Visit note: transport drone for a lifting-systems supplier

The customer builds lifting kits for power-line and forestry crews. It buys bare aircraft, adds its own slings and radio sets, and sells the whole under its own name. It wants a folding six-rotor transport drone, 200 a year.

What it has to do:
- Lift 16 kg. The load is a crate up to 300 mm each way, on a four-legged sling that ends in loops of 5 mm cord. The crate must stand under the parked aircraft while it is hooked on.
- Fly two minutes out loaded and two minutes back empty on one battery.
- Weigh no more than 25 kg ready to fly without load, so that one person may lift it.
- Fold into a space 1200 x 1200 mm and 800 mm high in a crew van, propellers included. One person opens it without tools, with nothing loose to lose in the grass.
- Work in light rain and dust, and land on rough ground.

What it must fit:
- The customer's flight settings and ground cradles are made for 1620 mm between opposite rotor axes.
- Crews already own the batteries: 44.4 V, 14 Ah, 147 x 171 x 84 mm plus a 27 mm handle at one end, 4.4 kg. They change them between trips without tools.

Cost: the customer's price leaves us about 7,000 euros of factory cost without the battery.

Our side: we have turning, milling, sheet and tube work, printing and an assembly bench. Around us are the usual suppliers for castings, forgings, mouldings in plastic and rubber, extrusions, formed sheet, composites, heat treatment, coatings, motors, circuit boards and cable sets.

## Design

**Thrust, discs and a 1200 mm van space**

The brief allows 25 kg plus 16 kg. I aim for 22 kg empty, so 38 kg loaded. Hover then asks 38 x 9.81 / 6 = 62 N a rotor. To climb and hold against gusts I want about twice that and settle on 133 N at full throttle: 6 x 133 / 373 = 2.1.

The 1620 mm diagonal puts each rotor 810 mm from the centre, so the arms must fold. Folding them down at 486 mm from the centre turns motor and propeller outward. They stand 121 mm over the arm's axis, which makes 2 x (486 + 121) = 1214 mm, over the limit unless the aircraft is parked at an angle to its space. Moving the hinge inward would fit, but lengthens the lever on it. I fold sideways by 120 degrees instead, so that each outer arm lies along one side of the hexagon of hinges. It reaches 324 mm to the rotor and 56 mm more to its end cap, 380 mm in all, and the next hinge is 486 mm away.

The fold also sets the propeller. Folded, the rotor axes lie 452 mm from the centre. With 275 mm blades pivoted 45 mm from the shaft, each tucked tip lies 241 mm from its shaft, and the blades form a ring with the tips just clear of each other. A 762 mm propeller would save power, but its tucked blades would overlap at the corners of that ring. I take 640 mm.

A geared motor could be smaller, but adds wear and noise, so the motors are direct-drive outrunners. I estimate 2.1 N m in loaded hover and 4.4 N m at full throttle; the motor gives 3 N m rated and 6 N m peak. At 160 rpm/V it runs up to 7,100 rpm unloaded, and full throttle needs about 6,600. That leaves 3.1 V for the drop in pack, leads and windings, which has yet to be worked out; if it is more, the motor needs a faster winding. Two sealed 6001 bearings carry each shaft. Thrust pulls the bell against the shaft's head, and a circlip passes it to the lower bearing.

**An arm joint that has to stay shut**

At full throttle the fold sees 133 N x 0.324 m = 43 N m, less about 5 N m for the pod's weight: 38 N m. Loaded hover gives about 15 N m. An over-centre latch is quick, but it pulls on one side and loosens with wear. I use a threaded sleeve, M50 x 1.5, which draws the two halves together. They touch only on two lands, above and below, 20 to 24 mm from the axis. On a plain sleeve a hand's 6 N m, with MoS2 paste on thread and lip, gives about 1.3 kN, and 1.3 kN x 19.6 mm keeps the lands shut up to 25 N m. Beyond that the sleeve bends as a tube, for an estimated 15 N m more. By this estimate it is enough, but barely, and barely won't do for an arm in flight, which should bear 1.5 x 38 = 57 N m. Both shares grow with the sleeve's pull, so it has two wings, 100 mm across: 100 N on each tip gives 10 N m, and by the same estimate the joint then bears (25 + 15) x 10 / 6 = 67 N m. It still has to be tested under load.

The sleeve unscrews in 8 mm, slides out 45.5 mm in all and stops on a snap ring, so it cannot be lost. Disc springs on the hinge pin give 2.3 N m of friction, enough to keep an arm where it is put on slopes up to about 25 degrees. The leads cross the hinge through a 20 mm way with rounded mouths. A twist in the inner tube stores 45 mm of slack, and folding draws 33 mm.

The arms are 40 x 37 mm carbon tube. At the root socket's mouth the moment is at most 133 x 0.704 = 94 N m, or 56 MPa in the plain tube; its strength at the bolt and pin holes is still to be worked out. Aluminium of the same size would add about 0.9 kg over six arms, a good part of my margin to 25 kg. All metal that touches the carbon is stainless or anodised.

**Hanging crate and battery**

Legs on the centre plates would crowd the battery terminals and put the whole load into the arm roots. I bolt four struts between rings on the arms, 232 mm out, and hang the legs from those. Two crossbars and two rails between the legs form one platform for hooks and battery. A battery on top would need a second frame through the canopy.

At 2.1 g the platform carries about 21 kg x 9.81 x 2.14 = 441 N, or 110 N at each rail end. With 104 mm from rail to leg that bends a crossbar by 11.4 N m. A 16 x 1 mm tube has 166 mm³, so 69 MPa, where 6061-T6 yields at about 240. For rough ground I take a landing at three times the loaded weight, 280 N a leg. Where the crossbar grips the leg, this gives about 30 N m and 80 MPa in 20 x 1.5 mm tube. Foam on the elbows takes the first blow.

A slack sling can jump out of an open hook, so a spring plunger in each hook's lip bars the mouth. With its pin pulled down the mouth is 6 mm high; with the pin up only 2.2 mm are left, too little for 5 mm cord. The hooks open toward the middle, so that the sling of a wide crate pulls away from the pull rings.

The battery is strapped to a tray that slides out to the rear once the red plug is pulled and two spring plungers are lifted. The side braces between the legs dip in a U, so that the battery leads pass over them to the plug.

**Current, water and service**

Loaded hover draws an estimated 155 A, full throttle 456 A. The plug carries 250 A, and 600 A for 10 seconds, so full throttle is for seconds only. Two 25 mm² leads end on M8 terminals under a power board with a fuse and socket for each arm. Each arm's speed controller sits in a fluted box under its motor, in the propeller's wash. Loom and motor both plug in there, so either comes off without soldering. The compass sits in the nose, far from the heavy leads.

Rubber collars fill the canopy's arches round the arms and foam strip seals its edge. The controller boxes have gaskets.

**Making 200 sets**

The cost aim decides the blades. Twelve a set makes 1,200 of each hand a year, enough for two moulds in glass-filled nylon; laid-up carbon would be lighter but costs hand work on every blade. The thick root gets three narrow slits along the pull, so that its walls cool evenly. I estimate 1.8 kN of pull and 35 MPa there at full throttle, still to be tested.

The canopy is vacuum formed in ASA, since 200 a year do not pay for an injection mould of that size; its sides get 3.5 degrees of draft. Plates, lids, brackets and tray are laser cut, the last two also bent. Root sockets and pod sleeves are sawn from extrusions and then bored, which leaves little to mill. The fold halves are turned and milled from 7075. The sleeves are forged with their wings on, then turned. Legs and braces are bent in the softer T4 temper and aged afterwards.

Sockets and power board go between the centre plates first. The arms come as finished, wired units, push in root first and are cross-bolted. Struts, landing gear, electronics and canopy follow, then propellers and battery.

**Verdicts**

- Payload 16 kg: to be tested. By calculation, full thrust is 2.1 times that of loaded hover, if the voltage holds.
- Rotor diagonal 1620 mm: met, 2 x 810 mm.
- Mass 25 kg: to be weighed; the estimate is 22 kg.
- Folded size: met, about 1050 of 1200 mm at the widest, across the sleeves' wings, with the blades tucked, and 686 of 800 mm high.
- Crate: met for 300 mm. The hooks end 339 mm above the floor and their pull rings 327 mm, or 323 mm when pulled, and the legs leave about 380 mm at crate height. The hook throats are 7.5 mm wide for the 5 mm cord.
- Trip: to be tested. By the estimated hover currents, two minutes at 155 A and two at 76 A use 7.7 of 14 Ah.
- Battery: open. It fits, 198 mm with its handle on 203 mm of tray, and changes without tools; without a tray for each battery, it must also be strapped over. The customer must still say whether its packs may get the red plug, have a data lead and give 456 A for seconds.
- Opening by one person without tools or loose parts: met in layout; hand tightening to 10 N m, with wings on the sleeves, is to be tested.
- Rain, dust and rough landings: to be tested.
- 200 a year: the processes suit it.
- Customer's own radio: size and plug to be asked; the receiver drawn is 36 x 22 x 10 mm.
- Cost: not costed; prices have to be added up against the 7,000 euros. Moulded blades, formed canopy, extrusions and hand-worked folds serve it.

One weak spot stays open: loaded hover lasts only about five minutes, so there is little reserve for detours. I have to ask the customer whether it will do. There is no stop switch either: the motors are disarmed by radio, and the plug is the isolator. Crates must therefore be hooked on while the plug is out for the battery change, and a yellow plate over the hooks on either side says so. A plate alone isn't enough: a stop switch that blocks arming has to be added before release.

Another need is missed. The fold has no second catch and no sensor, so a forgotten sleeve is found only by looking. Each sleeve needs a spring catch with a switch, and the motors must not start until all six have caught. Two things have to be worked out: a catch that holds at whatever angle the thread comes tight, also when worn, and a way for these six switches and the stop switch into a flight controller whose sockets are all taken. The model that follows has no such catches yet. I hold back its first flight for them and for the load test of the joint.

design.py (build123d, millimetres) builds the pieces and their assembly, and ends with product, the parts list, where each made piece names the folder of its shop programs. Its other words: bodies: what moves as one, the first standing still; joins: how the copies of a body hold; joints: a tree, each at 0 in the pose drawn; after: joints that move first; holds_by: the pair that keeps a setting, or hand, or load; stops: copies that meet at the end of a range; cables: drawn only; order: each copy with the way it comes from, and how far; show: about six seconds of the product at work; comes_out: pulls right out; carries: the load of its use; yearly: how many are made in a year; spec: the ratings, loads, sizes and flows of such a product; drives: what moves each axis; tools: tool points with their payload; balances: it walks, flies, swims or balances. Part 1 of 4:

FILE: design.py
"""Folding transport hexacopter: 1620 mm wheelbase, 16 kg payload, nose toward -y."""

import functools
import itertools
import math

from build123d import *


UP = (Align.CENTER, Align.CENTER, Align.MIN)
DOWN = (Align.CENTER, Align.CENTER, Align.MAX)
SIDES = (1, -1)
QUADRANTS = ((1, 1), (-1, 1), (-1, -1), (1, -1))
PITCH = {3: 0.5, 4: 0.7, 5: 0.8, 6: 1.0, 8: 1.25}  # metric coarse threads
CLEAR = {3: 3.4, 4: 4.5, 5: 5.5}  # their clearance holes
LEAD_IN = 0.5
FIT_HOLE = 4.1  # for a 4 mm rivet or a bolt in shear
SLIP = 0.1  # play of a tube in its socket
CROSS_PIN_D = 3  # ISO 8752 spring pins, in jig-drilled holes, place and clock the frame's fittings

# Layout
ARMS = range(6)
ARM_ANGLE = 60
ARM_Z = 565  # arm axes over the floor
ROTOR_X = 810  # rotor axis from the centre
FOLD_X = 486  # joint face of the fold from the centre
PROP_ANGLE = 92  # blades to the arm, at rest
TUBE_D = 40
TUBE_BORE = 37
TUBE_SEAT = TUBE_D + SLIP

# Centre body
PLATE_T = 2
ROOT_X, ROOT_L, ROOT_W, ROOT_H, ROOT_WAIST, ROOT_FLANGE = 58, 48, 56, 46, 45, 8
ROOT_SCREWS = [(side * 22, along) for along in (8, ROOT_L - 8) for side in SIDES]  # across, along
ROOT_BOLT_X = ROOT_X + ROOT_L / 2
ROOT_BUSH = (8, 5.2, 38.5)  # keeps the bolt off the leads; both ends lie sunk in the tube's wall, so that the socket grips the tube
LOWER_Z = ARM_Z - ROOT_H / 2 - PLATE_T
UPPER_Z = ARM_Z + ROOT_H / 2
LOWER_TOP = LOWER_Z + PLATE_T
BELLY_GAP = 1  # the lower plate fills the canopy, but for this
UPPER_PLATE = [(16, -166), (30, -134), (38, -104), (80, -80), (107, -30), (107, 30), (80, 80), (44, 110), (44, 160)]  # right half
PLATE_CORNER = 6
HATCH = 55  # centre to the flats of the upper plate's opening
PILLARS = [(side * x, y) for x, y in ((21, -125), (35, 151)) for side in SIDES]
PILLAR_D, PILLAR_THREAD = 8, 9
POST_D, POST_H, POST_SCREW_Z, POST_THREAD = 10, 18, 14, 7
POSTS = [(side * x, y) for x, y in ((124.8, -85), (123.4, 96)) for side in SIDES]
POST_SEAT, POST_SPOT_D = 6.8, 7  # from its axis to the spot face in the canopy
GROMMET_SKIN = 0.8
DATA_LEAD = (0, 82)  # the battery's data lead passes both plates here

# Leads
MAIN_LEAD_D, POWER_LEAD_D, SIGNAL_LEAD_D, PHASE_LEAD_D, DATA_LEAD_D = 10, 4.5, 3, 4.5, 2.5  # silicone: 25 mm2, 12 AWG, -, 12 AWG, -
LEAD_R, LEAD_ANGLES = 12, (190, 230, 45)  # plus, minus and signal, round the arm's axis and clear of the root bush
LEAD_TWIST, TWIST_FROM, TWIST_TO = 810, 90, 390  # the twist stores 45 of slack; the fold draws 33
TWIST_ANGLES = (196, 224, 45)  # plus and minus lie taped together in it, so that their fields cancel
LOOP_TURNS = (55, 30)  # plus and minus loop from their plug at these angles to the arm, clear of the upper plate's edge
LEAD_CLAMP_X, LEAD_CLAMP_T, LEAD_CLAMP_SQUEEZE = 67, 5, 0.4
BRAID_D, BRAID_L, BRAID_Y = 11, 100, -1.5  # a tight braid makes one stiff loom of the leads, which feeds itself back into the tube

# Electronics
BOARD_T = 1.6
PDB_FLATS, PDB_STAND = 100, 8
PDB_Z = LOWER_TOP + PDB_STAND
PDB_SCREWS = [(51 * math.cos(a), 51 * math.sin(a)) for a in map(math.radians, (30, 150, 210, 330))]
PDB_ARM_PAD, PDB_ARM_TURN = (40.5, 5.45), -45  # an upright XT90 socket's pins; it stands beside its arm, so that the leads make a loop
PDB_ARM_HOLE = 4.6
XT90, XT90_WALL, XT90_KEY = (21.6, 10.2), 1.1, 3  # XT90 pattern: wide and thick, shroud, cut corners
XT90_BODY, XT90_NOSE, XT90_PLUG_L = 8, 10, 21
PLUG_GRIP = 0.04  # of a plug's contacts in their socket
PDB_AUX_PAD = (-2.5, 52)  # plus; minus lies across from it
DECK = [(26, -60), (76, -48), (76, 48), (26, 60)]  # right half
DECK_T, DECK_STAND = 1.5, 10
DECK_Z = UPPER_Z + PLATE_T + DECK_STAND
DECK_SCREWS = [(sx * 69, sy * 40) for sx, sy in QUADRANTS]
DECK_SLOT = (43, 36, 10)  # from the middle, long, wide
TAPE_T = 1  # foam tape under each module
CONTROLLER = (54, 40, 15)
PORT_PITCH, PORT_KEY, PLUG_OUT = 12, (3, 1), 2.5
SIGNAL_PORT, SUPPLY_PORT, FEED_PORT = (7, 4.2, 4), (14, 4.5, 5), (9, 8, 7)  # width, height, depth: the 44 V feed fits no other socket
POWER_MODULE, POWER_MODULE_Y = (53, 35, 13), 130
RECEIVER, RECEIVER_Y, AERIAL_D, AERIAL_L, AERIAL_X = (36, 22, 10), 46, 3, 60, 10
GNSS_D, GNSS_H, GNSS_Y = 54, 15, -147  # in the nose, far from the heavy leads, whose field would turn its compass

# Battery terminals, under the power board; the leads leave along y
TERMINAL_X, TERMINAL_TURN = 12.5, 30
TERMINAL_W, TERMINAL_H, TERMINAL_M, TERMINAL_THREAD = 16, 14, 8, 11
TERMINAL_PINS, TERMINAL_PITCH, TERMINAL_PIN, TERMINAL_HOLE = 5, 2.54, 1.1, 1.7  # a square field of square pins
TERMINAL_AIR = 3  # between the terminals and the lower plate
LUG_PALM, LUG_BARREL, LUG_REACH, LUG_HOLE = (14, 2), (9, 7, 13), 27, 8.4  # tubular cable lug, 25 mm2, M8
LUG_WASHER = (13, 8.4, 0.8)
PALM_Z = PDB_Z - TERMINAL_H
MAIN_LEAD_Z = PALM_Z - LUG_BARREL[0] / 2  # base and cover part here
CASE_W, CASE_FROM, CASE_TO, CASE_CORNER = 54, -22, 40, 5
CASE_BASE_T, CASE_COVER_T = LOWER_Z - MAIN_LEAD_Z, 8
CASE_POCKET_W, CASE_POCKET_TO, CASE_POCKET_H, CASE_POCKET_CORNER = 18, 30, 5.5, 3.2
CASE_SCREWS = [(side * (CASE_W / 2 - CASE_CORNER), y) for y in (CASE_FROM + CASE_CORNER, CASE_TO - CASE_CORNER) for side in SIDES]
CASE_NIP = 0.4  # each half squeezes the leads' jackets by so much
CLINCH_HOLE = 4.2

# Canopy, in the plane of its rim
CANOPY_Z, CANOPY_TILT = 535.5, 3
CANOPY_H, CANOPY_RISE = 96, 0.065  # flat top over the rim at the centre, and its rise toward the nose
CANOPY_WALL = 2
CANOPY_DRAFT, CANOPY_CREASE = 3.5, 12
CANOPY_FULL = 1.8  # how fully the shoulders swell: 1 is straight
CANOPY_ROWS = [  # right half from nose to tail: rim x, y; top x, y; share of the height that stands upright
    (0, -205, 0, -121, 0.20), (27, -202, 13, -120, 0.20), (44, -187, 23, -116, 0.22), (57, -167, 32, -110, 0.30),
    (79, -151, 42, -101, 0.42), (96, -129, 51, -90, 0.44), (108, -111, 58, -80, 0.38), (125, -100, 64, -70, 0.32),
    (133, -87, 68, -61, 0.30), (128, -73, 73, -50, 0.36), (119, -53, 78, -36, 0.52), (116, -20, 84, -12, 0.64),
    (116, 24, 90, 23, 0.66), (121, 57, 94, 53, 0.58), (130, 80, 97, 78, 0.50), (132, 101, 99, 101, 0.50),
    (124, 127, 98, 125, 0.58), (105, 153, 89, 147, 0.66), (86, 175, 73, 166, 0.68), (64, 194, 55, 180, 0.68),
    (38, 205, 34, 188, 0.68), (0, 207, 0, 190, 0.68)]
ARCH_W = 43  # each arm leaves through an arch
SIDE_COLLAR, END_COLLAR_L, FRONT_COLLAR_X, REAR_COLLAR_X = (107, 10), 32, 149, 173  # rubber fills each arch, from there outward
COLLAR_SQUEEZE = 0.3  # of a rubber collar, all round
STRIP_W, STRIP_H, STRIP_SQUEEZE = 6, 10, 1.6  # foam strip between the collars, which seals the lower plate to the canopy

# Tail lamp
LENS_W, LENS_D, LENS_H, LENS_Y = 48, 20, 17, 198
LENS_POCKET, LENS_POCKET_Y = (31, 10, 14), -3
LENS_SCREW, LENS_THREAD = (20, -3), 8
LAMP_BOARD, LAMP_PAD, LAMP_GROMMET = (26, 12), (2.4, 3.8), (5, 3, 8, 1.5, PLATE_T)

# Fold; z runs out along the arm from the joint face, x down along the hinge
HALF_D, BARREL_D, INNER_L, OUTER_L = 44, 45, 61, 67
NOSE_D, SHOULDER_Z = 48.2, 12  # both halves' ends; the sleeve pulls on the outer one's shoulder
FOLD_WEB, INNER_SOCKET, OUTER_SOCKET = 11, 32, 42
GLUE_D, GLUE_LANDS = 40.4, (4, 6)  # a 0.2 bond line between the lands that centre the tube, at the floor and the mouth
WAY_D, WAY_Y, WAY_ROUND = 20, -5.5, 2  # the leads' way, rounded at both mouths
THREAD_D, THREAD_PITCH, THREAD_FROM, THREAD_TO = 50, 1.5, -22.5, -14  # M50 x 1.5 on the inner half
FOLD_ANGLE = 120
PIN_Y, KNUCKLE_R, FOLD_RELIEF = 14.5, 6, 6.5
LAND_X, LAND_W = 20, 20  # the halves meet on two lands only, above and below, as far apart as they can be
PIN_D, PIN_HEAD_D, PIN_THREAD, PIN_PILOT, PIN_PLAY, PIN_KEY = 6, 8, 5, 2, 0.03, (4, 3)
TONGUE_W, FORK_LUG_W, FORK_GAP = 10, (5, 9), 2.4  # upper and lower lug; the springs lie under the upper one
SHIM = (12, 6.1, 0.5)  # DIN 988 6 x 12
DISC_D, DISC_T, DISC_CONE, DISC_SET = (6.2, 12.5), 0.7, 0.3, 0.2  # DIN 2093 A 12.5, two nested: 1200 N, 2.3 N m of friction
RUN_OUT_D, RUN_OUT_W = 47, 2.65  # of the thread
ORING_CORD, ORING_GROOVE_D, ORING_GROOVE_W, ORING_Z = 1.5, 47.6, 2, 15  # in the sleeve's lip; it rides on the outer half
SLEEVE_D, SLEEVE_FROM, SLEEVE_TO, SLEEVE_TAPER, SLEEVE_NOSE_D = 54, -26, 17.5, 5, 48
GRIP_GROOVES, GRIP_GROOVE_D, GRIP_GROOVE_W = (-16, 0), 53.2, 1.1
WINGS, WING_FROM, WING_L = (100, 8), 2, 10  # across both tips, and thick; slid out, they pass the inner half at any angle
SLEEVE_PLAY, SLEEVE_SKIRT_D, SLEEVE_THREAD, SLEEVE_RELIEF = 0.2, 50.2, (-22, -13), 3.15
SLEEVE_SCREWED, SLEEVE_TRAVEL = THREAD_TO - SLEEVE_THREAD[0], 45.5  # it screws off in 8, then slides clear of the hinge
STOP_WIRE, STOP_GAP, STOP_GROOVE_R = 2.5, 5, 1.5  # DIN 7993 A45
STOP_Z = SLEEVE_TO + SLEEVE_TRAVEL + STOP_WIRE / 2
INNER_RIVET_Z, OUTER_RIVET_Z = -51, 46
RIVET_HEAD_D, RIVET_CONE, RIVET_SINK = 8.4, 118, 0.4  # the outer heads lie under the round, so that the sleeve passes
RIVET_SET, OUTER_RIVET_SEAT = 0.12, BARREL_D - 2 * RIVET_SINK  # what a round wall adds to a rivet's grip; across the outer heads
INNER_TUBE_L = FOLD_X - INNER_L + INNER_SOCKET - ROOT_X
OUTER_TUBE_X = FOLD_X + OUTER_L - OUTER_SOCKET

# Pod; x runs out along the arm from the rotor axis, z up from the arm's axis
POD_FROM, POD_TO, POD_D, POD_DECK_Z, POD_DECK_T = -56, 44, 44, 23.5, 3
POD_BOLTS = (-44, 21)
POD_BORE = 40.2  # anodised and bonded: coat and epoxy keep the aluminium off the carbon
POD_SPOT_D, POD_SPOT_Z, POD_BUSH_TOP = 10, -21.4, 20.5  # spot faces under the sleeve, and where the bushes seat
POD_BUSH_D, POD_BUSH_THREAD = 8, 13  # tapped at both ends; it keeps the screws from crushing the tube
POD_BUSH_L = POD_BUSH_TOP - POD_SPOT_Z - 0.1  # so that the lower screws bear on the sleeve
POD_LEAD_X, POD_LEAD_D = 1, 20
SEAL_D, SEAL_T, SEAL_SEAT_D, SEAL_SET = 26, 2, 26.5, 1.6  # self-adhesive, round the leads, under the box
SEAL_SPOTS = [(1.8, -3.8), (1.8, 3.8), (-5.5, 0)]  # plus, minus and signal
CAP_L, CAP_SPIGOT, CAP_WALL, CAP_SLANT, CAP_LAND = 12, 7, 2, 24, 1.5
OUTER_TUBE_L = ROTOR_X + POD_TO - CAP_SPIGOT - 1 - OUTER_TUBE_X
BOX_FROM, BOX_STEP, BOX_TO, BOX_W, BOX_NOSE_W, BOX_H = -103, -81, 55, 44, 37, 21
BOX_WALL, BOX_END, BOX_FLOOR, BOX_CORNER, POCKET_STEP = 6, 10, 3.5, 3.5, -48
BOX_SINK_D, BOX_LUG_THREAD = 11.3, 7  # for ISO 10642 M5, bedded in sealant; the other threads are blind
BOX_LUGS, BOX_LUG_L, BOX_LUG_Z = (-30, 22), 12, 7.5
FLUTE_D, FLUTE_SINK = 4, 0.5  # cooling flutes in the sides; their axes lie outside the wall
FLUTES = [(x, side * (w / 2 + FLUTE_SINK)) for w, xs in ((BOX_W, (-73, -67, -61, -55, -49, -43, 36, 42, 48)), (BOX_NOSE_W, (-96, -90)))
    for x in xs for side in SIDES]
GASKET_W, GASKET_T, REBATE_W, REBATE_H = 3.2, 1.5, 3.4, 1  # foam in a rebate; the lid seats on metal
LID_T, LID_THREAD, LID_EDGE = 1.5, 6, 3.3
LID_SCREWS = [(BOX_FROM + LID_EDGE, 0), *((-58, side * (BOX_W / 2 - LID_EDGE)) for side in SIDES)]  # all clear of the rotor
LID_PADS, LID_PAD = [(26, side * 15) for side in SIDES], (12, 10.1, 3.5)  # the bracket presses the lid's far end down on these
LID_Z = POD_DECK_Z + BOX_H
PHASE_X, PHASE_R, PHASE_GROMMET = 38, 2.7, (16, 12, 21, 2, LID_T)
PHASE_SPOTS = [tuple(Vector(PHASE_R, 0).rotate(Axis.Z, turn))[:2] for turn in (0, 120, 240)]
BRACKET_FROM, BRACKET_TO, BRACKET_W, BRACKET_T, BRACKET_H, BRACKET_HOLE = -44, 33, 60, 2, 28, 24
BRACKET_PLAY, BRACKET_CORNER = 0.05, 3
WINDOW_X, WINDOW_L, WINDOW_REACH = -3, 15, 6  # across each bend
LUG_W = BRACKET_W - 2 * (BRACKET_T + BRACKET_PLAY)
MOTOR_Z = 51
ESC, ESC_END, ESC_SUPPLY_Z, ESC_SOCKET_Z = (60, 24, 16), -31.5, 4.2, 12.3  # supply and motor sockets are at its outer end
LOOM_PLUG, LOOM_PLUG_IN, LOOM_PITCH = (16, 7, 18), 8, 9  # wide, high, long: it passes the fold's way and the pod's hole
PHASE_PLUG, PHASE_NOSE, PHASE_PITCH = (23.5, 9, 20), (21.5, 7, 9), 7  # wide, high, long

# Motor; z up from its foot
MOTOR_D, BELL_TOP = 104, 31.5
STATOR_D, STATOR_BORE, STATOR_Z, STATOR_H, SLOTS, POLES = 96, 58, 6.5, 16, 36, 42
TOOTH_W, YOKE_D, COIL_R, COIL_W, COIL_OVER = 3, 66, (34, 45.5), 6.6, 3
FLUX_FROM, FLUX_TO = 1.5, 26.5
FLUX_BORE, MAGNET, AIR_GAP = 101, (2, 6), 0.5
BEARING_BORE, BEARING_D, BEARING_W, BEARING_Z, SPACER_H, SPACER_BORE = 12, 28, 8, 3.5, 2, 24  # 6001-2RS C3
BEARING_SEAT, SHAFT_SEAT = 27.98, 11.98  # only the outer rings are pressed (N7); the shaft (f6) slides through the inner ones
BEARING_LANDS, BEARING_SEAL = (17.1, 24.8), 0.4  # the seals lie sunk between the rings' faces
BEARING_TOP = BEARING_Z + 2 * BEARING_W + SPACER_H
PRELOAD_D, PRELOAD_T, PRELOAD_GAP = (12.2, 18), 0.2, 0.8  # a wave spring, 1.38 high when free, on the upper inner ring
CARRIER_D, CARRIER_BOSS_D, CARRIER_H, FOOT_PCD, FOOT_THREAD, CARRIER_VENT = 64, 33, 24.5, 44, 10, 9
FOOT_SCREWS = [(sx * FOOT_PCD / 8**0.5, sy * FOOT_PCD / 8**0.5) for sx, sy in QUADRANTS]
CARRIER_VENTS = [(FOOT_PCD / 2, 0), (0, FOOT_PCD / 2), (-FOOT_PCD / 2, 0), (0, -FOOT_PCD / 2)]
BORE_CLIP, SHAFT_CLIP = (29.4, 1.3, 1.2), (11.5, 1.1, 1)  # DIN 472 28 and DIN 471 12: groove's diameter and width, ring
BELL_BOSS_D, HUB_Z = 46, 35
BELL_T, BELL_SPIGOT, BELL_RIM_BORE, BELL_NOSE_D, BELL_PAD_Z = 2, 4, 97, 18, 27
BELL_NOSE_Z = BEARING_TOP + PRELOAD_GAP
BELL_VENTS, BELL_VENT_W = 12, 16
BOND = 0.06  # play of a bonded seat
SHAFT_FROM, SHAFT_PRESS, SHAFT_HEAD_D, SHAFT_HEAD_H = 1, 12.04, 16, 3

# Propeller; z up from the bell's boss
PIVOT_X, HUB_W, HUB_T, HUB_BOSS_D, HUB_BOSS_H, HUB_POST_D, HUB_POST_THREAD = 45, 36, 6, 26, 13, 7, 7
HUB_SCREWS = [(sx * 12.5, sy * 12.5) for sx, sy in QUADRANTS]
PEG_X, PEG_D, PEG_H = 25, 5, 21  # the folded blades stop on these
SHOULDER_D, SHOULDER_L, WASHER_T = 8, 20, 1.6  # ISO 7379 shoulder screw and nylon washers
SHOULDER_PILOT, SHOULDER_PLAY, PILOT_LEAD_IN = 3, 0.02, 0.3  # it fits H7 bores in hub and strap, in double shear
SPRING_D, SPRING_T, SPRING_GAP = (8.2, 14), 0.15, 0.6  # a wave spring, 1.08 high when free; the blade lifts away from it
STRAP_T, STRAP_W, STRAP_END_D = 2.5, 14, 24
STRAP_Z = HUB_BOSS_H - SHOULDER_PILOT + SHOULDER_L - STRAP_T
ROOT_T = STRAP_Z - HUB_BOSS_H - 2 * WASHER_T - SPRING_GAP
BLADE_Z = STRAP_Z - WASHER_T - ROOT_T / 2
BLADE_BORE, BLADE_ROOT_D = 8.2, 25
BLADE_DROP = 2  # of a thin section's underside below the line of pull
BLADE_BLEND, BLADE_DRAFT = 8, 1
BLADE_SLOT, BLADE_SKIN, BLADE_RUN_OUT = 1.5, 4.4, 0.03  # three slits under the root keep its walls even
BLADE_BOSS_D, BLADE_RIBS_W, BLADE_SLOT_FROM = 16, 9.2, 7  # what stands inside the outer slit, and where the middle one begins
BLADE_EDGE = 0.8  # a land that the melt can fill
BLADE_ROWS = [  # from the pivot: width in plan, pitch angle, thickness, share of it that the edges keep
    (14, 19, 0, ROOT_T, 1), (25, 21.5, 11, 8.5, 0.45), (50, 28, 27, 5.6, 0.1), (95, 26.5, 23, 4.3, 0), (145, 22.5, 17, 3.7, 0),
    (195, 18.5, 14, 3.1, 0), (237, 15, 12, 2.5, 0), (265, 12, 11, 2, 0), (275, 9, 11, 1.7, 0)]
BLADE_SWING = 142

# Arm rings and struts
RING_X, RING_W, RING_BAND, RING_D, RING_STEP = 232, 16, 7, 46, 9
RING_PIN_X, RING_PIN_L = -11, 12  # upright, from below through the thick root of one ear, clear of the band
EAR_Y, EAR_DROP, EAR_T, EAR_END = 29, 22, 6, 6.5
PINCH_W, PINCH_DROP, PINCH_SCREW_DROP, SLIT = 14, 33, 29, 2.5
BAR_D, BAR_SEAT = 16, 16.1
BAR_WALL, LEG_WALL, BRACE_WALL = 1, 1.5, 1.5
FORK_D, FORK_W, FORK_NOSE, FORK_SLOT, FORK_FLOOR, FORK_L = 20, 14, 6, 11, 14, 32
FORK_PIN_Z, FORK_PLAY = 23, 0.2
RING_PIN_AT = (RING_PIN_X, -EAR_DROP - EAR_T / 2, 0)
STRUT_Z = ARM_Z - EAR_DROP
HALF_ANGLE = math.radians(ARM_ANGLE / 2)
STRUT_OFFSET = RING_X * math.cos(HALF_ANGLE) + EAR_Y * math.sin(HALF_ANGLE)
STRUT_SPAN = 2 * (RING_X * math.sin(HALF_ANGLE) - EAR_Y * math.cos(HALF_ANGLE))
STRUT_L = STRUT_SPAN - 2 * FORK_FLOOR - 0.4

# Landing gear
LEG_D, LEG_BEND = 20, 55
LEG_Y, LEG_TOP, KNEE_Z = 146, 532, 455
LEG_X = (STRUT_OFFSET - LEG_Y * math.sin(HALF_ANGLE)) / math.cos(HALF_ANGLE)
FOAM_D, FOAM_REACH = 35, 132  # along each side of the elbow from its corner
SKID_X, SKID_CORNER_Y, SKID_Z = 272, 318, FOAM_D / 2
COLLAR_D, COLLAR_L, COLLAR_Y = 26, 26, 127
FOOT_W, FOOT_DROP = 12, 17  # a wear foot under each collar
FOOT_HOLLOW, FOOT_SOLE = (8, 3.4), 2  # the foot gives way, so that the foam takes the landing
SPIGOT_D, SPIGOT_BORE, SPIGOT_REACH, SPIGOT_BEAD, SPIGOT_PIN = 16.8, 12, 50, 1, 25  # inside each splice; from its middle
SOCKET_D, SOCKET_FROM, SOCKET_TO, SOCKET_BOLT_Z = 26, 505, 555, 517
SOCKET_FLATS, SOCKET_SPOT_D, SOCKET_PIN_L = 24, 9, 24  # spot faces for the bolt and its nut; the pin through the strut
KNEE, SKID_CORNER = Vector(LEG_X, LEG_Y, KNEE_Z), Vector(SKID_X, SKID_CORNER_Y, SKID_Z)
LEG_WAY = (KNEE - SKID_CORNER).normalized()
BRACE_Y, BRACE_TOP, BRACE_Z, BRACE_BEND, BRACE_HOLES, BRACE_HOLE_D = 109, 496, 416, 36, 65, 5
TWIN_Z, TWIN_H, TWIN_T, TWIN_BOLT_Y, CLAMP_GAP, TWIN_NIP = 488, 14, 13, 127, 0.5, 0.04
PLUG, POLE_Z = (18, 23, 38), 10.5  # each half of the power connector, as high as its two 10 mm contacts need
PLUG_EYE, PLUG_NOSE, PLUG_KEY = 5, (14.5, 34.5, 14), 3  # from its bolt to the parting; the socket's keyed nose
PLUG_SCREW_Y, PLUG_SCREW_THREAD = 7, 8  # a second screw keeps the socket from turning

# Platform
BAR_Z, RAIL_X = 377, 80
BAR_END = KNEE - LEG_WAY * ((KNEE_Z - BAR_Z) / LEG_WAY.Z)  # where a crossbar's axis meets a leg's
TEE_TILT = math.degrees(math.asin(-LEG_WAY.X))
TEE_BOSS_D, TEE_SHOULDER, TEE_L, TEE_W, TEE_SPAN, TEE_SCREW_Y, TEE_CORNER = 20, 17, 34, 22, 37, 15, 9
TEE_PIN_Z = 26
CAP_W, CAP_EAR, CAP_RING = 14, 9, 4
RAIL_TEE_L, RAIL_TEE_FOOT, RAIL_TEE_BOLT, RAIL_RIVET_Z = 52, 4, 20, 25
RAIL_GRIP = (TEE_BOSS_D - BAR_D) / 2 + LEG_WALL + 2 * RIVET_SET
RAIL_BUSH_SEAT, RAIL_NIP = 8.5, 0.2  # in the tee, from the crossbar's axis; the screw nips the crossbar before it meets the bush
RAIL_BUSH = (6, 4.2, BAR_D / 2 + RAIL_BUSH_SEAT - RAIL_NIP)  # in the crossbar, round each screw
CONNECTOR_BUSH = (*RAIL_BUSH[:2], PLUG[0] - 0.2)  # the bolt nips the socket before it meets the bush
CROSSBAR_L = 2 * (BAR_END.X - TEE_SHOULDER) - 0.4
RAIL_L = 2 * (BAR_END.Y - TEE_SHOULDER) - 0.4
GUIDE_L, GUIDE_WEB, GUIDE_OUT, GUIDE_IN, GUIDE_UNDER, GUIDE_TOP, GUIDE_FOOT = 192, 12, 16, 6, 15.5, 27.5, 5.5  # from the rail's axis
TRAY_Z, TRAY_T, TRAY_W = 396.5, 1.5, 184
TRAY_PLAY, TRAY_NOTCH, TRAY_TAPER = 0.5, 5.2, (6, 40)
GUIDE_FLARE, FLARE_ANGLE = 2, 60  # each mouth of the groove opens by so much all round
PULL_W, PULL_Y, PULL_H = 28, 80, 5  # a finger hole under the rear lip, level with the grooves; it has no loop
TRAY_FRONT, TRAY_REAR = -99, 104
TRAY_LIPS = [(-1, TRAY_FRONT, 110, 28, (13, 12, 13)), (1, TRAY_REAR, 140, 15, (17,))]  # way, edge, width, height, holes in each row
LIP_HOLE_D, LIP_HOLE_PITCH, LIP_HOLE_Z, LIP_ROW_PITCH = 4.5, 8, 9.5, 6.5
TRAY_WINDOW, TRAY_WINDOWS = (84, 40), (-62, -14, 34)
LOCK_X, LOCK_Y, LOCK_D, LOCK_LIFT, LOCK_THREAD, LOCK_HEAD = 11, 85, 4, 4, 5.8, 6  # M6 index plungers
HOOK_Y, HOOK_T, HOOK_STEM, HOOK_REACH, HOOK_DROP, HOOK_ARM = 60, 12, 11, 27, 38, 9
HOOK_LIP, HOOK_NECK = (14, 8), 3  # the lip holds the keeper, an M6 index plunger whose pin bars the mouth
KEEPER_X, KEEPER_T = 21.5, 6
KEEPER_Y = HOOK_ARM - HOOK_DROP + HOOK_LIP[1] - KEEPER_T  # its shoulder, under the lip
HOOK_PLATE = (120, 10, 0.5)
HOOK_SEAT, HOOK_BORE = 20, 7.5  # its bolt's head lies in a counterbore
BATTERY, BATTERY_HANDLE, BATTERY_SEAM = (147, 171, 84), 27, (70, 1, 0.6)  # the lid's seam: height, width, depth
PAD, PAD_WINDOW, PAD_T = (143, 165), (88, 140), 2
BELT_X, BELT_W, BELT_T = 63.5, 15, 1


# Helpers

def both_halves(right):
    return [*right, *((-x, y) for x, y in reversed(right))]


def on_arms(points):
    """Points (along, across) of one arm, on all six."""
    return [tuple(Vector(p).rotate(Axis.Z, ARM_ANGLE * k))[:2] for k in ARMS for p in points]


def chamfered(*corners):
    """A turned contour (diameter, z); a third number breaks that corner."""
    points = []
    for k, (d, z, *size) in enumerate(corners):
        if not size:
            points.append((d, z))
            continue
        for other in (corners[k - 1], corners[k + 1]):
            way = Vector((other[0] - d) / 2, other[1] - z).normalized() * size[0]
            points.append((d + 2 * way.X, z + way.Y))
    return points


def stepped(*steps, inside=False):
    """A contour from (diameter, from z, to z) steps in rising z, with a lead-in at both ends."""
    points = [(d, z) for d, *ends in steps for z in ends]
    (d0, z0), (d1, z1), lead = points[0], points[-1], 2 * LEAD_IN * (1 if inside else -1)
    return [(d0 + lead, z0), (d0, z0 + LEAD_IN), *points[1:-1], (d1, z1 - LEAD_IN), (d1 + lead, z1)]


def half_section(outside, inside=()):
    """The sketch that revolves into a turned piece; both contours rise in z."""
    back = list(reversed(inside)) or [(0, outside[-1][1]), (0, outside[0][1])]
    with BuildSketch(Plane.XZ) as section:
        with BuildLine():
            Polyline([(d / 2, z) for d, z in (*outside, *back)], close=True)
        make_face()
    return section.sketch


def rounded_polygon(points, radius):
    with BuildSketch() as outline:
        with BuildLine():
            Polyline(points, close=True)
        make_face()
        fillet(outline.vertices(), radius)
    return outline.sketch


def facing(at, out):
    """A place whose z points along out: a hole goes in against it, a screw's head lies on it."""
    return Plane(Vector(at), z_dir=Vector(out)).location


def sink(d, depth):
    Cylinder(d / 2, depth, align=DOWN, mode=Mode.SUBTRACT)


def tap(m, depth):
    """A blind thread, drilled three pitches deeper."""
    sink(m, depth)
    sink(m - PITCH[m], depth + 3 * PITCH[m])


def groove(d0, d1, z, width):
    with BuildSketch(Plane.XY.offset(z)) as ring:
        Circle(max(d0, d1) / 2)
        Circle(min(d0, d1) / 2, mode=Mode.SUBTRACT)
    extrude(ring.sketch, amount=width, mode=Mode.SUBTRACT)


def countersink(d, angle, down=0):
    """A cone that is d across so far below the face."""
    slope = math.tan(math.radians(angle / 2))
    Cone(0, d / 2 + down * slope, down + d / 2 / slope, align=DOWN, mode=Mode.SUBTRACT)


def make_tube(d, bore, length, cross_holes=()):
    """A tube along z from 0; cross holes are (z, diameter, direction)."""
    with BuildPart() as tube:
        with BuildSketch():
            Circle(d / 2)
            Circle(bore / 2, mode=Mode.SUBTRACT)
        extrude(amount=length)
        for z, hole, way in cross_holes:
            with Locations(facing(Vector(0, 0, z) + Vector(way) * d, way)):
                sink(hole, d)
    return tube.part


def through(z, d, way):
    return [(z, d, way), (z, d, tuple(-c for c in way))]


# Centre body

ROOT_SCREW_PLACES = on_arms([(ROOT_X + along, across) for across, along in ROOT_SCREWS])
ROOT_BOLT_PLACES = on_arms([(ROOT_BOLT_X, 0)])
LENS_SCREW_PLACES = [(side * LENS_SCREW[0], LENS_Y + LENS_SCREW[1]) for side in SIDES]
CASE_TURN = Rot(0, 0, TERMINAL_TURN)
CASE_SCREW_PLACES = [tuple(Vector(p).rotate(Axis.Z, TERMINAL_TURN))[:2] for p in CASE_SCREWS]
TERMINALS = [CASE_TURN * Pos(side * TERMINAL_X, 0) for side in SIDES]  # plus, minus
TERMINAL_FIELD = GridLocations(TERMINAL_PITCH, TERMINAL_PITCH, TERMINAL_PINS, TERMINAL_PINS).local_locations
ARM_PINS = [tuple(Vector(PDB_ARM_PAD[0], side * PDB_ARM_PAD[1]).rotate(Axis.Z, PDB_ARM_TURN))[:2] for side in SIDES]
LAMP_LEAD = (0, LENS_Y + LENS_POCKET_Y + 0.5)


def holes(points, d):
    with Locations(*points):
        Circle(d / 2, mode=Mode.SUBTRACT)


def make_lower_plate():
    with BuildPart() as plate:
        with BuildSketch():
            add(canopy_plan(0, BELLY_GAP))
            holes(ROOT_SCREW_PLACES, CLEAR[4])
            holes(ROOT_BOLT_PLACES, CLEAR[5])
            holes(PILLARS + POSTS + PDB_SCREWS + LENS_SCREW_PLACES, CLEAR[3])
            holes(CASE_SCREW_PLACES, CLINCH_HOLE)
            opening = TERMINAL_W + 2 * TERMINAL_AIR
            RectangleRounded(2 * TERMINAL_X + opening, opening, TERMINAL_AIR, rotation=TERMINAL_TURN, mode=Mode.SUBTRACT)
            holes([LAMP_LEAD, DATA_LEAD], LAMP_GROMMET[0])
        extrude(amount=PLATE_T)
    return plate.part


def hexagon(flats, radius):
    with BuildSketch() as outline:
        RegularPolygon(flats / 2, 6, major_radius=False, rotation=30)
        fillet(outline.vertices(), radius)
    return outline.sketch


def make_upper_plate():
    with BuildPart() as plate:
        with BuildSketch():
            add(rounded_polygon(both_halves(UPPER_PLATE), PLATE_CORNER))
            add(hexagon(2 * HATCH, PLATE_CORNER), mode=Mode.SUBTRACT)
            holes(ROOT_SCREW_PLACES, CLEAR[4])
            holes(ROOT_BOLT_PLACES, CLEAR[5])
            holes(PILLARS + DECK_SCREWS, CLEAR[3])
            holes([DATA_LEAD], LAMP_GROMMET[0])
        extrude(amount=PLATE_T)
    return plate.part


def make_deck():
    with BuildPart() as deck:
        with BuildSketch():
            add(rounded_polygon(both_halves(DECK), PLATE_CORNER))
            holes(DECK_SCREWS, CLEAR[3])
            with Locations(*[(side * DECK_SLOT[0], 0) for side in SIDES]):
                SlotOverall(*DECK_SLOT[1:], rotation=90, mode=Mode.SUBTRACT)
        extrude(amount=DECK_T)
    return deck.part


def root_socket_section():
    with BuildSketch() as section:
        Circle(ROOT_WAIST / 2)
        with Locations(*[(0, side * (ROOT_H - ROOT_FLANGE) / 2) for side in SIDES]):
            Rectangle(ROOT_W, ROOT_FLANGE)
        fillet(section.vertices(), 1)
    return section.sketch


def make_root_socket():
    """Extruded along z; the plates bear on its two flanges, across y, and the cross bolt draws its slit shut on the tube."""
    with BuildPart() as socket:
        extrude(root_socket_section(), amount=ROOT_L)
        with Locations((0, 0, ROOT_L)):
            sink(TUBE_SEAT, ROOT_L)
        chamfer(socket.edges().filter_by(GeomType.CIRCLE).group_by(SortBy.RADIUS)[1].sort_by(Axis.Z)[-1], LEAD_IN)
        with Locations(*[facing((x, side * ROOT_H / 2, z), (0, side, 0)) for x, z in ROOT_SCREWS for side in SIDES]):
            sink(4, ROOT_FLANGE)
        with Locations(facing((0, ROOT_H / 2, ROOT_L / 2), (0, 1, 0))):
            sink(CLEAR[5], ROOT_H)
        Box(ROOT_W, SLIT, ROOT_L, align=(Align.MIN, Align.CENTER, Align.MIN), mode=Mode.SUBTRACT)
    return socket.part


PILLAR_OUTSIDE = stepped((PILLAR_D, 0, ROOT_H))
POST_OUTSIDE = stepped((POST_D, 0, POST_H))


def make_pillar():
    with BuildPart() as pillar:
        revolve(half_section(PILLAR_OUTSIDE), Axis.Z)
        with Locations(facing((0, 0, 0), (0, 0, -1)), (0, 0, ROOT_H)):
            tap(3, PILLAR_THREAD)
    return pillar.part


def make_canopy_post():
    with BuildPart() as post:
        revolve(half_section(POST_OUTSIDE), Axis.Z)
        with Locations(facing((0, 0, 0), (0, 0, -1))):
            tap(3, POST_THREAD)
        with Locations(facing((POST_D / 2, 0, POST_SCREW_Z), (1, 0, 0))):
            sink(3, POST_D)
    return post.part


CANOPY_PLACE = Pos(0, 0, CANOPY_Z) * Rot(-CANOPY_TILT, 0, 0)
CANOPY_SCREWS = [facing((x + math.copysign(POST_SEAT, x), y, LOWER_TOP + POST_SCREW_Z), (x, 0, 0)) for x, y in POSTS]
CANOPY_ARCHES = [CANOPY_PLACE.inverse() * Rot(0, 0, ARM_ANGLE * k) * Plane((0, 0, ARM_Z), (0, 1, 0), (1, 0, 0)).location for k in ARMS]
LENS_NOTCH = CANOPY_PLACE.inverse() * Plane((0, 0, LOWER_Z + 0.5), (-1, 0, 0), (0, 1, 0)).location


CANOPY_ROUND = CANOPY_ROWS + [(-a, b, -c, d, s) for a, b, c, d, s in CANOPY_ROWS[-2:0:-1]]
CANOPY_NEIGHBOURS = list(zip(CANOPY_ROUND[-1:] + CANOPY_ROUND, CANOPY_ROUND, CANOPY_ROUND[1:] + CANOPY_ROUND[:1]))


def canopy_curve(points):
    """The closed curve through one point of each row."""
    marks = [0, *itertools.accumulate(math.dist(row[:4], after[:4]) for _, row, after in CANOPY_NEIGHBOURS)]
    across_nose = (points[1] - points[-1]) / (2 * marks[1])
    return Wire(Edge.make_spline([*points, points[0]], [across_nose, across_nose], parameters=marks, scale=False))


def canopy_ring(share, wall, below):
    """The closed curve at that share of the canopy's height, wall further in than the skin."""
    points = []
    for before, row, after in CANOPY_NEIGHBOURS:
        rim, top, upright = Vector(row[:2]), Vector(row[2:4]), row[4]
        height = CANOPY_H - CANOPY_RISE * top.Y
        lean = max(share - upright, 0) / (1 - upright)
        blend, steep = lean**CANOPY_FULL, CANOPY_FULL * lean ** (CANOPY_FULL - 1) / (1 - upright) / height
        along = Vector(after[:2]) - Vector(before[:2]), Vector(after[2:4]) - Vector(before[2:4])
        inward = Vector(0, 0, 1).cross(along[0] * (1 - blend) + along[1] * blend).normalized()
        foot = rim + inward * (share * height - below * (1 - share)) * math.tan(math.radians(CANOPY_DRAFT))
        slope = max((top - foot).dot(inward), 0) * steep
        spot = foot + (top - foot) * blend + inward * wall * (math.hypot(1, slope) - share * slope)
        points.append(Vector(spot.X, spot.Y, share * (CANOPY_H - CANOPY_RISE * spot.Y - wall) - below * (1 - share)))
    return canopy_curve(points)


def canopy_plan(height, inset):
    """The room inside the canopy, so high over the lower plate, and so much smaller all round."""
    points = []
    for before, row, after in CANOPY_NEIGHBOURS:
        rim = Vector(row[:2])
        rise = LOWER_TOP + height - (CANOPY_PLACE * Pos(rim)).position.Z
        inward = Vector(0, 0, 1).cross(Vector(after[:2]) - Vector(before[:2])).normalized()
        spot = rim + inward * (CANOPY_WALL + inset + rise * math.tan(math.radians(CANOPY_DRAFT))) + Vector(0, 0, rise)
        points.append(Vector(tuple((CANOPY_PLACE * Pos(spot)).position)[:2]))
    return Face(canopy_curve(points))


@functools.cache
def canopy_body(wall=0.0, below=0.0):
    with BuildPart() as body:
        add(Solid.make_loft([canopy_ring(k / 10, wall, below) for k in range(11)]))
        fillet(body.faces().filter_by(GeomType.PLANE).sort_by(Axis.Z)[-1].edges(), CANOPY_CREASE - wall)
    return body.part


def arch_outline():
    with BuildSketch() as arch:
        Circle(ARCH_W / 2)
        Rectangle(ARCH_W, 60, align=(Align.CENTER, Align.MAX))
    return arch.sketch


def lens_notch_outline():
    with BuildSketch() as notch:
        RectangleRounded(LENS_W + 3, 2 * LENS_H, 2.5, align=(Align.CENTER, Align.MAX))
    return notch.sketch


def make_canopy():
    with BuildPart() as canopy:
        add(canopy_body())
        add(canopy_body(CANOPY_WALL, 0.5), mode=Mode.SUBTRACT)
        for place in CANOPY_ARCHES:
            extrude(place * arch_outline(), amount=FOLD_X / 2, mode=Mode.SUBTRACT)
        extrude(LENS_NOTCH * lens_notch_outline(), amount=FOLD_X / 2, mode=Mode.SUBTRACT)
        with Locations(*[CANOPY_PLACE.inverse() * place * Pos(0, 0, 2) for place in CANOPY_SCREWS]):
            sink(POST_SPOT_D, 2)
            sink(CLEAR[3], 7)
    return canopy.part


def arch_collar(length):
    """It hugs an arm along z, stands on the lower plate toward -y, and fills the canopy's arch."""
    with BuildPart() as collar:
        with BuildSketch() as section:
            Circle(ARCH_W / 2 + COLLAR_SQUEEZE)
            Rectangle(ARCH_W + 2 * COLLAR_SQUEEZE, ARM_Z - LOWER_TOP + COLLAR_SQUEEZE, align=(Align.CENTER, Align.MAX))
            fillet(section.vertices().group_by(Axis.Y)[0], 0.5)
            Circle(TUBE_D / 2 - COLLAR_SQUEEZE, mode=Mode.SUBTRACT)
        extrude(amount=length)
    return collar.part


def make_side_collar():
    return arch_collar(SIDE_COLLAR[1])


def make_end_collar():
    return arch_collar(END_COLLAR_L)


def canopy_strip(angle):
    """Foam strip as it lies along the lower plate's edge, and behind a post, between the two arms beside that direction."""
    outside = canopy_plan(STRIP_H, -STRIP_SQUEEZE)
    with BuildPart() as strip:
        with BuildSketch() as band:
            add(outside)
            add(canopy_plan(STRIP_H, STRIP_W - STRIP_SQUEEZE), mode=Mode.SUBTRACT)
            with Locations(*POSTS):
                Circle(POST_D / 2 + STRIP_W)
            add(outside, mode=Mode.INTERSECT)
            with Locations(*[(x + math.copysign(POST_D / 2, x), y) for x, y in POSTS]):
                SlotOverall(2 * POST_D, POST_D, mode=Mode.SUBTRACT)
            apex = Vector(ARCH_W / 2 / math.sin(HALF_ANGLE), 0)
            gap = [apex, *(apex + Vector(FOLD_X, 0).rotate(Axis.Z, side * ARM_ANGLE / 2) for side in (-1, 1))]
            Polygon(*[p.rotate(Axis.Z, angle) for p in gap], align=None, mode=Mode.INTERSECT)
        extrude(amount=STRIP_H, dir=(0, 0, 1))
    return strip.part


def lens_outline():
    with BuildSketch() as outline:
        RectangleRounded(LENS_W, LENS_D, 2)
    return outline.sketch


def lens_pocket():
    with BuildSketch() as pocket:
        with Locations((0, LENS_POCKET_Y)):
            RectangleRounded(*LENS_POCKET[:2], 2.2)
    return pocket.sketch


def make_lens():
    """Hangs under the lower plate by its top face, z = 0."""
    with BuildPart() as lens:
        extrude(lens_outline(), amount=-LENS_H)
        extrude(lens_pocket(), amount=-LENS_POCKET[2], mode=Mode.SUBTRACT)
        with Locations(*[(side * LENS_SCREW[0], LENS_SCREW[1]) for side in SIDES]):
            tap(3, LENS_THREAD)
    return lens.part


def make_lamp_board():
    with BuildPart() as board:
        with BuildSketch():
            RectangleRounded(*LAMP_BOARD, 1)
        extrude(amount=BOARD_T)
    return board.part


def make_power_board():
    with BuildPart() as board:
        with BuildSketch():
            add(hexagon(PDB_FLATS, PLATE_CORNER))
            holes(PDB_SCREWS, 3.2)
            holes([terminal * pin for terminal in TERMINALS for pin in TERMINAL_FIELD], TERMINAL_HOLE)
            holes(on_arms(ARM_PINS), PDB_ARM_HOLE)
        extrude(amount=BOARD_T)
    return board.part


def case_outline():
    with BuildSketch() as outline:
        with Locations((0, CASE_FROM)):
            RectangleRounded(CASE_W, CASE_TO - CASE_FROM, CASE_CORNER, align=(Align.CENTER, Align.MIN))
    return outline.sketch


def case_pockets(to):
    with BuildSketch() as pockets:
        with Locations(*[(side * TERMINAL_X, -CASE_POCKET_W / 2) for side in SIDES]):
            RectangleRounded(CASE_POCKET_W, to + CASE_POCKET_W / 2, CASE_POCKET_CORNER, align=(Align.CENTER, Align.MIN))
    return pockets.sketch


def case_half(thickness):
    """Half of the terminal case, under its parting at z = 0: each lug has a room of its own, and the outer wall clamps the leads."""
    with BuildPart() as half:
        extrude(case_outline(), amount=-thickness)
        extrude(case_pockets(CASE_POCKET_TO), amount=-CASE_POCKET_H, mode=Mode.SUBTRACT)
        with Locations(*[facing((side * TERMINAL_X, CASE_TO, CASE_NIP), (0, 1, 0)) for side in SIDES]):
            sink(MAIN_LEAD_D, CASE_TO - CASE_POCKET_TO + CASE_POCKET_CORNER)
        with Locations(*CASE_SCREWS):
            sink(CLEAR[3], thickness)
    return half.part


def make_terminal_base():
    with BuildPart() as base:
        add(case_half(CASE_BASE_T))
        extrude(case_pockets(CASE_POCKET_W / 2), amount=-CASE_BASE_T, mode=Mode.SUBTRACT)
    return base.part

def make_terminal_cover():
    return case_half(CASE_COVER_T)


# Fold

def tube_seat(floor, mouth):
    """A fold half's bore, from the web to the mouth, with its glue recess."""
    way = math.copysign(1, mouth)
    start, end = floor + way * GLUE_LANDS[0], mouth - way * GLUE_LANDS[1]
    return [(TUBE_BORE, way * FOLD_WEB), (TUBE_BORE, floor), (TUBE_SEAT, floor), (TUBE_SEAT, start), (GLUE_D, start + way),
        (GLUE_D, end - way), (TUBE_SEAT, end), (TUBE_SEAT, mouth - way * LEAD_IN), (TUBE_SEAT + 1, mouth)]


INNER_SEAT, OUTER_SEAT = tube_seat(INNER_SOCKET - INNER_L, -INNER_L), tube_seat(OUTER_L - OUTER_SOCKET, OUTER_L)
INNER_HALF_OUTSIDE = [(HALF_D - 1, -INNER_L), (HALF_D, LEAD_IN - INNER_L), (HALF_D, SLEEVE_FROM - LEAD_IN),
    (THREAD_D, SLEEVE_FROM - LEAD_IN), (THREAD_D, THREAD_TO), (NOSE_D, THREAD_TO + (THREAD_D - NOSE_D) / 2), (NOSE_D, KNUCKLE_R)]
INNER_HALF_INSIDE = [*reversed(INNER_SEAT), (0, -FOLD_WEB), (0, KNUCKLE_R)]
OUTER_HALF_OUTSIDE = [(NOSE_D, -KNUCKLE_R), (NOSE_D, SHOULDER_Z), (BARREL_D, SHOULDER_Z), (BARREL_D, OUTER_L - LEAD_IN),
    (BARREL_D - 1, OUTER_L)]
OUTER_HALF_INSIDE = [(0, -KNUCKLE_R), (0, FOLD_WEB), *OUTER_SEAT]
SLEEVE_BORE, SLEEVE_LIP = NOSE_D + SLEEVE_PLAY, BARREL_D + SLIP
SLEEVE_OUTSIDE = [(SLEEVE_D - 1, SLEEVE_FROM), (SLEEVE_D, SLEEVE_FROM + LEAD_IN), (SLEEVE_D, SLEEVE_TO - SLEEVE_TAPER),
    (SLEEVE_NOSE_D, SLEEVE_TO)]
SLEEVE_INSIDE = [(SLEEVE_SKIRT_D + 1, SLEEVE_FROM), (SLEEVE_SKIRT_D, SLEEVE_FROM + 1), (SLEEVE_SKIRT_D, SLEEVE_THREAD[0]),
    *((THREAD_D, z) for z in SLEEVE_THREAD), (SLEEVE_BORE, SLEEVE_THREAD[1]), (SLEEVE_BORE, SHOULDER_Z), (SLEEVE_LIP, SHOULDER_Z),
    (SLEEVE_LIP, SLEEVE_TO)]
TONGUE = [(-TONGUE_W / 2, TONGUE_W / 2)]
FORK_LUGS = [(-TONGUE_W / 2 - FORK_GAP - FORK_LUG_W[0], -TONGUE_W / 2 - FORK_GAP),
    (TONGUE_W / 2 + SHIM[2], TONGUE_W / 2 + SHIM[2] + FORK_LUG_W[1])]
SPRING_SEAT = -TONGUE_W / 2 - SHIM[2]  # on the upper shim
PIN_END, PIN_SHOULDER, PIN_TOP = -FORK_LUGS[1][1], -FORK_LUGS[1][0] - PIN_PILOT, -FORK_LUGS[0][0]  # its z points up
PIN_HEAD_Z = 2 * DISC_T + DISC_CONE - DISC_SET - SPRING_SEAT
PIN_OUTSIDE = stepped((PIN_THREAD, PIN_END, PIN_SHOULDER), (PIN_D - PIN_PLAY, PIN_SHOULDER, PIN_HEAD_Z),
    (PIN_HEAD_D - PIN_PLAY, PIN_HEAD_Z, PIN_TOP))
PIN_RELIEF = (4, 1.6)
STOP_GROOVE_D = BARREL_D - STOP_WIRE


def fold_outline(lugs, way):
    """What stays of a fold half's end, seen along the pin; its body lies toward way * z. The slants are the folded arm's stop."""
    slant, far = math.tan(math.radians(FOLD_ANGLE / 2)), 2 * OUTER_L
    with BuildSketch(Plane.YZ.offset(-SLEEVE_D / 2)) as side:
        Polygon(*[(y, way * z) for y, z in ((-SLEEVE_D, FOLD_RELIEF), (PIN_Y + FOLD_RELIEF / slant, FOLD_RELIEF),
            (PIN_Y + far / slant, far), (-SLEEVE_D, far))], align=None)
    with BuildSketch() as lands:
        Rectangle(SLEEVE_D, LAND_W)
        Rectangle(2 * LAND_X, LAND_W, mode=Mode.SUBTRACT)
    shapes = [extrude(side.sketch, amount=SLEEVE_D, dir=(1, 0, 0), mode=Mode.PRIVATE),
        extrude(lands.sketch, amount=way * FOLD_WEB, mode=Mode.PRIVATE)]
    for x0, x1 in lugs:
        with BuildSketch(Plane.YZ.offset(x0)) as lug:
            with Locations((PIN_Y, 0)):
                Circle(KNUCKLE_R)
                Polygon(*[(y, way * z) for y, z in ((0, 0), (FOLD_WEB / slant, FOLD_WEB), (-KNUCKLE_R, FOLD_WEB), (-KNUCKLE_R, 0))[::way]],
                    align=None)
        shapes.append(extrude(lug.sketch, amount=x1 - x0, dir=(1, 0, 0), mode=Mode.PRIVATE))
    return shapes[0].fuse(*shapes[1:])


def lead_way(way):
    """Through the web, with a round at both mouths."""
    r, mouth = WAY_D / 2, WAY_D / 2 + WAY_ROUND
    with BuildSketch(Plane.XZ.offset(-WAY_Y)) as section:
        with BuildLine():
            Polyline([(x, way * z) for x, z in ((0, 0), (mouth, 0), (mouth, FOLD_RELIEF), (r, FOLD_RELIEF), (r, FOLD_WEB),
                (mouth, FOLD_WEB), (mouth, FOLD_WEB + 1), (0, FOLD_WEB + 1))], close=True)
        make_face()
        fillet([v for v in section.vertices() if abs(v.X - r) < 0.01], WAY_ROUND - 0.01)
    revolve(section.sketch, Axis((0, WAY_Y, 0), (0, 0, 1)), mode=Mode.SUBTRACT)


def flush_rivet_hole(d, z, side, down=0):
    with Locations(facing((0, side * d / 2, z), (0, side, 0))):
        sink(FIT_HOLE, d / 2)
        countersink(RIVET_HEAD_D, RIVET_CONE, down)


def make_inner_fold_half():
    with BuildPart() as half:
        revolve(half_section(INNER_HALF_OUTSIDE, INNER_HALF_INSIDE), Axis.Z)
        groove(RUN_OUT_D, SLEEVE_D, THREAD_FROM - RUN_OUT_W, RUN_OUT_W)
        add(fold_outline(FORK_LUGS, -1), mode=Mode.INTERSECT)
        lead_way(-1)
        with Locations(facing((-PIN_TOP, PIN_Y, 0), (-1, 0, 0))):
            sink(PIN_HEAD_D, FORK_LUG_W[0])
            sink(PIN_D, PIN_TOP - PIN_SHOULDER)
            sink(PIN_THREAD, PIN_TOP - PIN_END)
        with Locations(facing((0, HALF_D / 2, INNER_RIVET_Z), (0, 1, 0))):
            sink(FIT_HOLE, HALF_D / 2)
        flush_rivet_hole(HALF_D, INNER_RIVET_Z, -1)
    return half.part


def make_outer_fold_half():
    with BuildPart() as half:
        revolve(half_section(OUTER_HALF_OUTSIDE, OUTER_HALF_INSIDE), Axis.Z)
        with Locations((0, 0, STOP_Z)):
            Torus(STOP_GROOVE_D / 2 + STOP_GROOVE_R, STOP_GROOVE_R, mode=Mode.SUBTRACT)
        add(fold_outline(TONGUE, 1), mode=Mode.INTERSECT)
        lead_way(1)
        with Locations(facing((TONGUE_W / 2, PIN_Y, 0), (1, 0, 0))):
            sink(PIN_D, TONGUE_W)
        for side in SIDES:
            flush_rivet_hole(BARREL_D, OUTER_RIVET_Z, side, RIVET_SINK)
    return half.part


def make_lock_sleeve():
    """A knurled union nut: it screws onto the inner half, and its lip draws the outer half's lands against the inner one's.
    With MoS2 paste on thread and lip, 10 N m on its wings gives 2.2 kN. That keeps the lands shut under 42 N m, and the sleeve bears
    25 more as a tube; loaded hover asks 15 and full thrust 38. The O-ring in its lip brakes it on every turn."""
    with BuildPart() as sleeve:
        revolve(half_section(SLEEVE_OUTSIDE, SLEEVE_INSIDE), Axis.Z)
        with BuildSketch(Plane.XY.offset(WING_FROM)):
            SlotOverall(*WINGS)
            Circle(SLEEVE_D / 2 - 1, mode=Mode.SUBTRACT)
        extrude(amount=WING_L)
        groove(SLEEVE_LIP, SLEEVE_SKIRT_D, SLEEVE_THREAD[1], SLEEVE_RELIEF)
        groove(BARREL_D, ORING_GROOVE_D, ORING_Z - ORING_GROOVE_W / 2, ORING_GROOVE_W)
        for z in GRIP_GROOVES:
            groove(GRIP_GROOVE_D, SLEEVE_D + 1, z, GRIP_GROOVE_W)
    return sleeve.part


def make_fold_pin():
    """Screwed home in the lower lug; its head runs in the upper lug and presses the disc springs on the tongue."""
    with BuildPart() as pin:
        revolve(half_section(PIN_OUTSIDE), Axis.Z)
        groove(PIN_RELIEF[0], PIN_HEAD_D, PIN_SHOULDER - PIN_RELIEF[1], PIN_RELIEF[1])
        hex_socket(PIN_TOP, *PIN_KEY)
    return pin.part


def make_inner_tube():
    with BuildPart() as tube:
        add(make_tube(TUBE_D, TUBE_BORE, INNER_TUBE_L,
            [*through(ROOT_L / 2, ROOT_BUSH[0] + SLIP, (0, 1, 0)), *through(FOLD_X + INNER_RIVET_Z - ROOT_X, FIT_HOLE, (1, 0, 0))]))
        with Locations(Pos(0, 0, RING_X - ROOT_X) * facing(RING_PIN_AT, (0, -1, 0))):
            sink(CROSS_PIN_D, RING_PIN_L)
    return tube.part


def make_root_bush():
    return make_tube(*ROOT_BUSH)


LEAD_SPOTS = [(LEAD_R * math.cos(a), LEAD_R * math.sin(a)) for a in map(math.radians, LEAD_ANGLES)]
LEAD_SIZES = (POWER_LEAD_D, POWER_LEAD_D, SIGNAL_LEAD_D)


def lead_disc(d, thickness, spots):
    """A rubber disc that grips an arm's three leads and keeps water out."""
    with BuildPart() as rubber:
        with BuildSketch():
            Circle(d / 2)
            for spot, size in zip(spots, LEAD_SIZES):
                holes([spot], size)
        extrude(amount=thickness)
    return rubber.part


def make_lead_clamp():
    return lead_disc(TUBE_BORE + LEAD_CLAMP_SQUEEZE, LEAD_CLAMP_T, LEAD_SPOTS)


def make_lead_seal():
    # Slit from each hole to the rim, so that it goes on round the leads; the slits close, and are left out
    return lead_disc(SEAL_D, SEAL_T, SEAL_SPOTS)


def make_outer_tube():
    """All its holes are drilled in one jig, so that the fold's rivets set the rotor's axis parallel to the hinge."""
    rotor = ROTOR_X - OUTER_TUBE_X
    rivets = (FOLD_X + OUTER_RIVET_Z - OUTER_TUBE_X, *(rotor + x for x in POD_BOLTS))
    return make_tube(TUBE_D, TUBE_BORE, OUTER_TUBE_L,
        [(rotor + POD_LEAD_X, POD_LEAD_D, (0, 1, 0)), *(hole for z in rivets for hole in through(z, FIT_HOLE, (1, 0, 0))),
            *(hole for x in POD_BOLTS for hole in through(rotor + x, POD_BUSH_D + SLIP, (0, 1, 0)))])


# Pod

def pod_sleeve_section():
    with BuildSketch() as section:
        Circle(POD_D / 2)
        with Locations((0, POD_DECK_Z)):
            Rectangle(BOX_W, POD_DECK_T, align=(Align.CENTER, Align.MAX))
            Rectangle(BOX_W * 0.6, POD_DECK_Z / 2, align=(Align.CENTER, Align.MAX))
        fillet(section.vertices(), 1)
    return section.sketch


def make_pod_sleeve():
    """Extruded along z, with the rotor axis at z = 0 and the deck toward +y."""
    with BuildPart() as sleeve:
        extrude(Pos(0, 0, POD_FROM) * pod_sleeve_section(), amount=POD_TO - POD_FROM)
        with Locations((0, 0, POD_TO)):
            sink(POD_BORE, POD_TO - POD_FROM)
        chamfer(sleeve.edges().filter_by(GeomType.CIRCLE).group_by(SortBy.RADIUS)[1].sort_by(Axis.Z)[0], LEAD_IN)
        with Locations(*[facing((0, POD_DECK_Z, z), (0, 1, 0)) for z in POD_BOLTS]):
            sink(CLEAR[5], POD_DECK_Z)
        with Locations(*[facing((0, -POD_D / 2, z), (0, -1, 0)) for z in POD_BOLTS]):
            sink(POD_BUSH_D + SLIP, POD_D / 2 + POD_BUSH_TOP)
            sink(POD_SPOT_D, POD_D / 2 + POD_SPOT_Z)
        with Locations(*[facing((POD_D / 2, 0, z), (1, 0, 0)) for z in POD_BOLTS]):
            sink(FIT_HOLE, POD_D)
        with Locations(facing((0, POD_DECK_Z, POD_LEAD_X), (0, 1, 0))):
            sink(POD_LEAD_D, POD_DECK_Z)
            sink(SEAL_SEAT_D, SEAL_SET)
    return sleeve.part


def make_pod_bush():
    with BuildPart() as bush:
        Cylinder(POD_BUSH_D / 2, POD_BUSH_L, align=UP)
        with Locations(facing((0, 0, 0), (0, 0, -1)), (0, 0, POD_BUSH_L)):
            tap(5, POD_BUSH_THREAD)
    return bush.part


def end_cap_nose(d, wall, corner):
    with BuildPart() as nose:
        revolve(half_section([(d, 0), (d, CAP_LAND), (d - 0.1 * (CAP_L - wall - CAP_LAND), CAP_L - wall)]), Axis.Z)
        split(bisect_by=Plane(Location((0, 0, CAP_L), (CAP_SLANT, 0, 0))).offset(-wall), keep=Keep.BOTTOM)
        fillet(nose.edges().filter_by(lambda e: e.bounding_box().max.Z > 2 * CAP_LAND and e.bounding_box().size.X > d / 4), corner)
    return nose.part
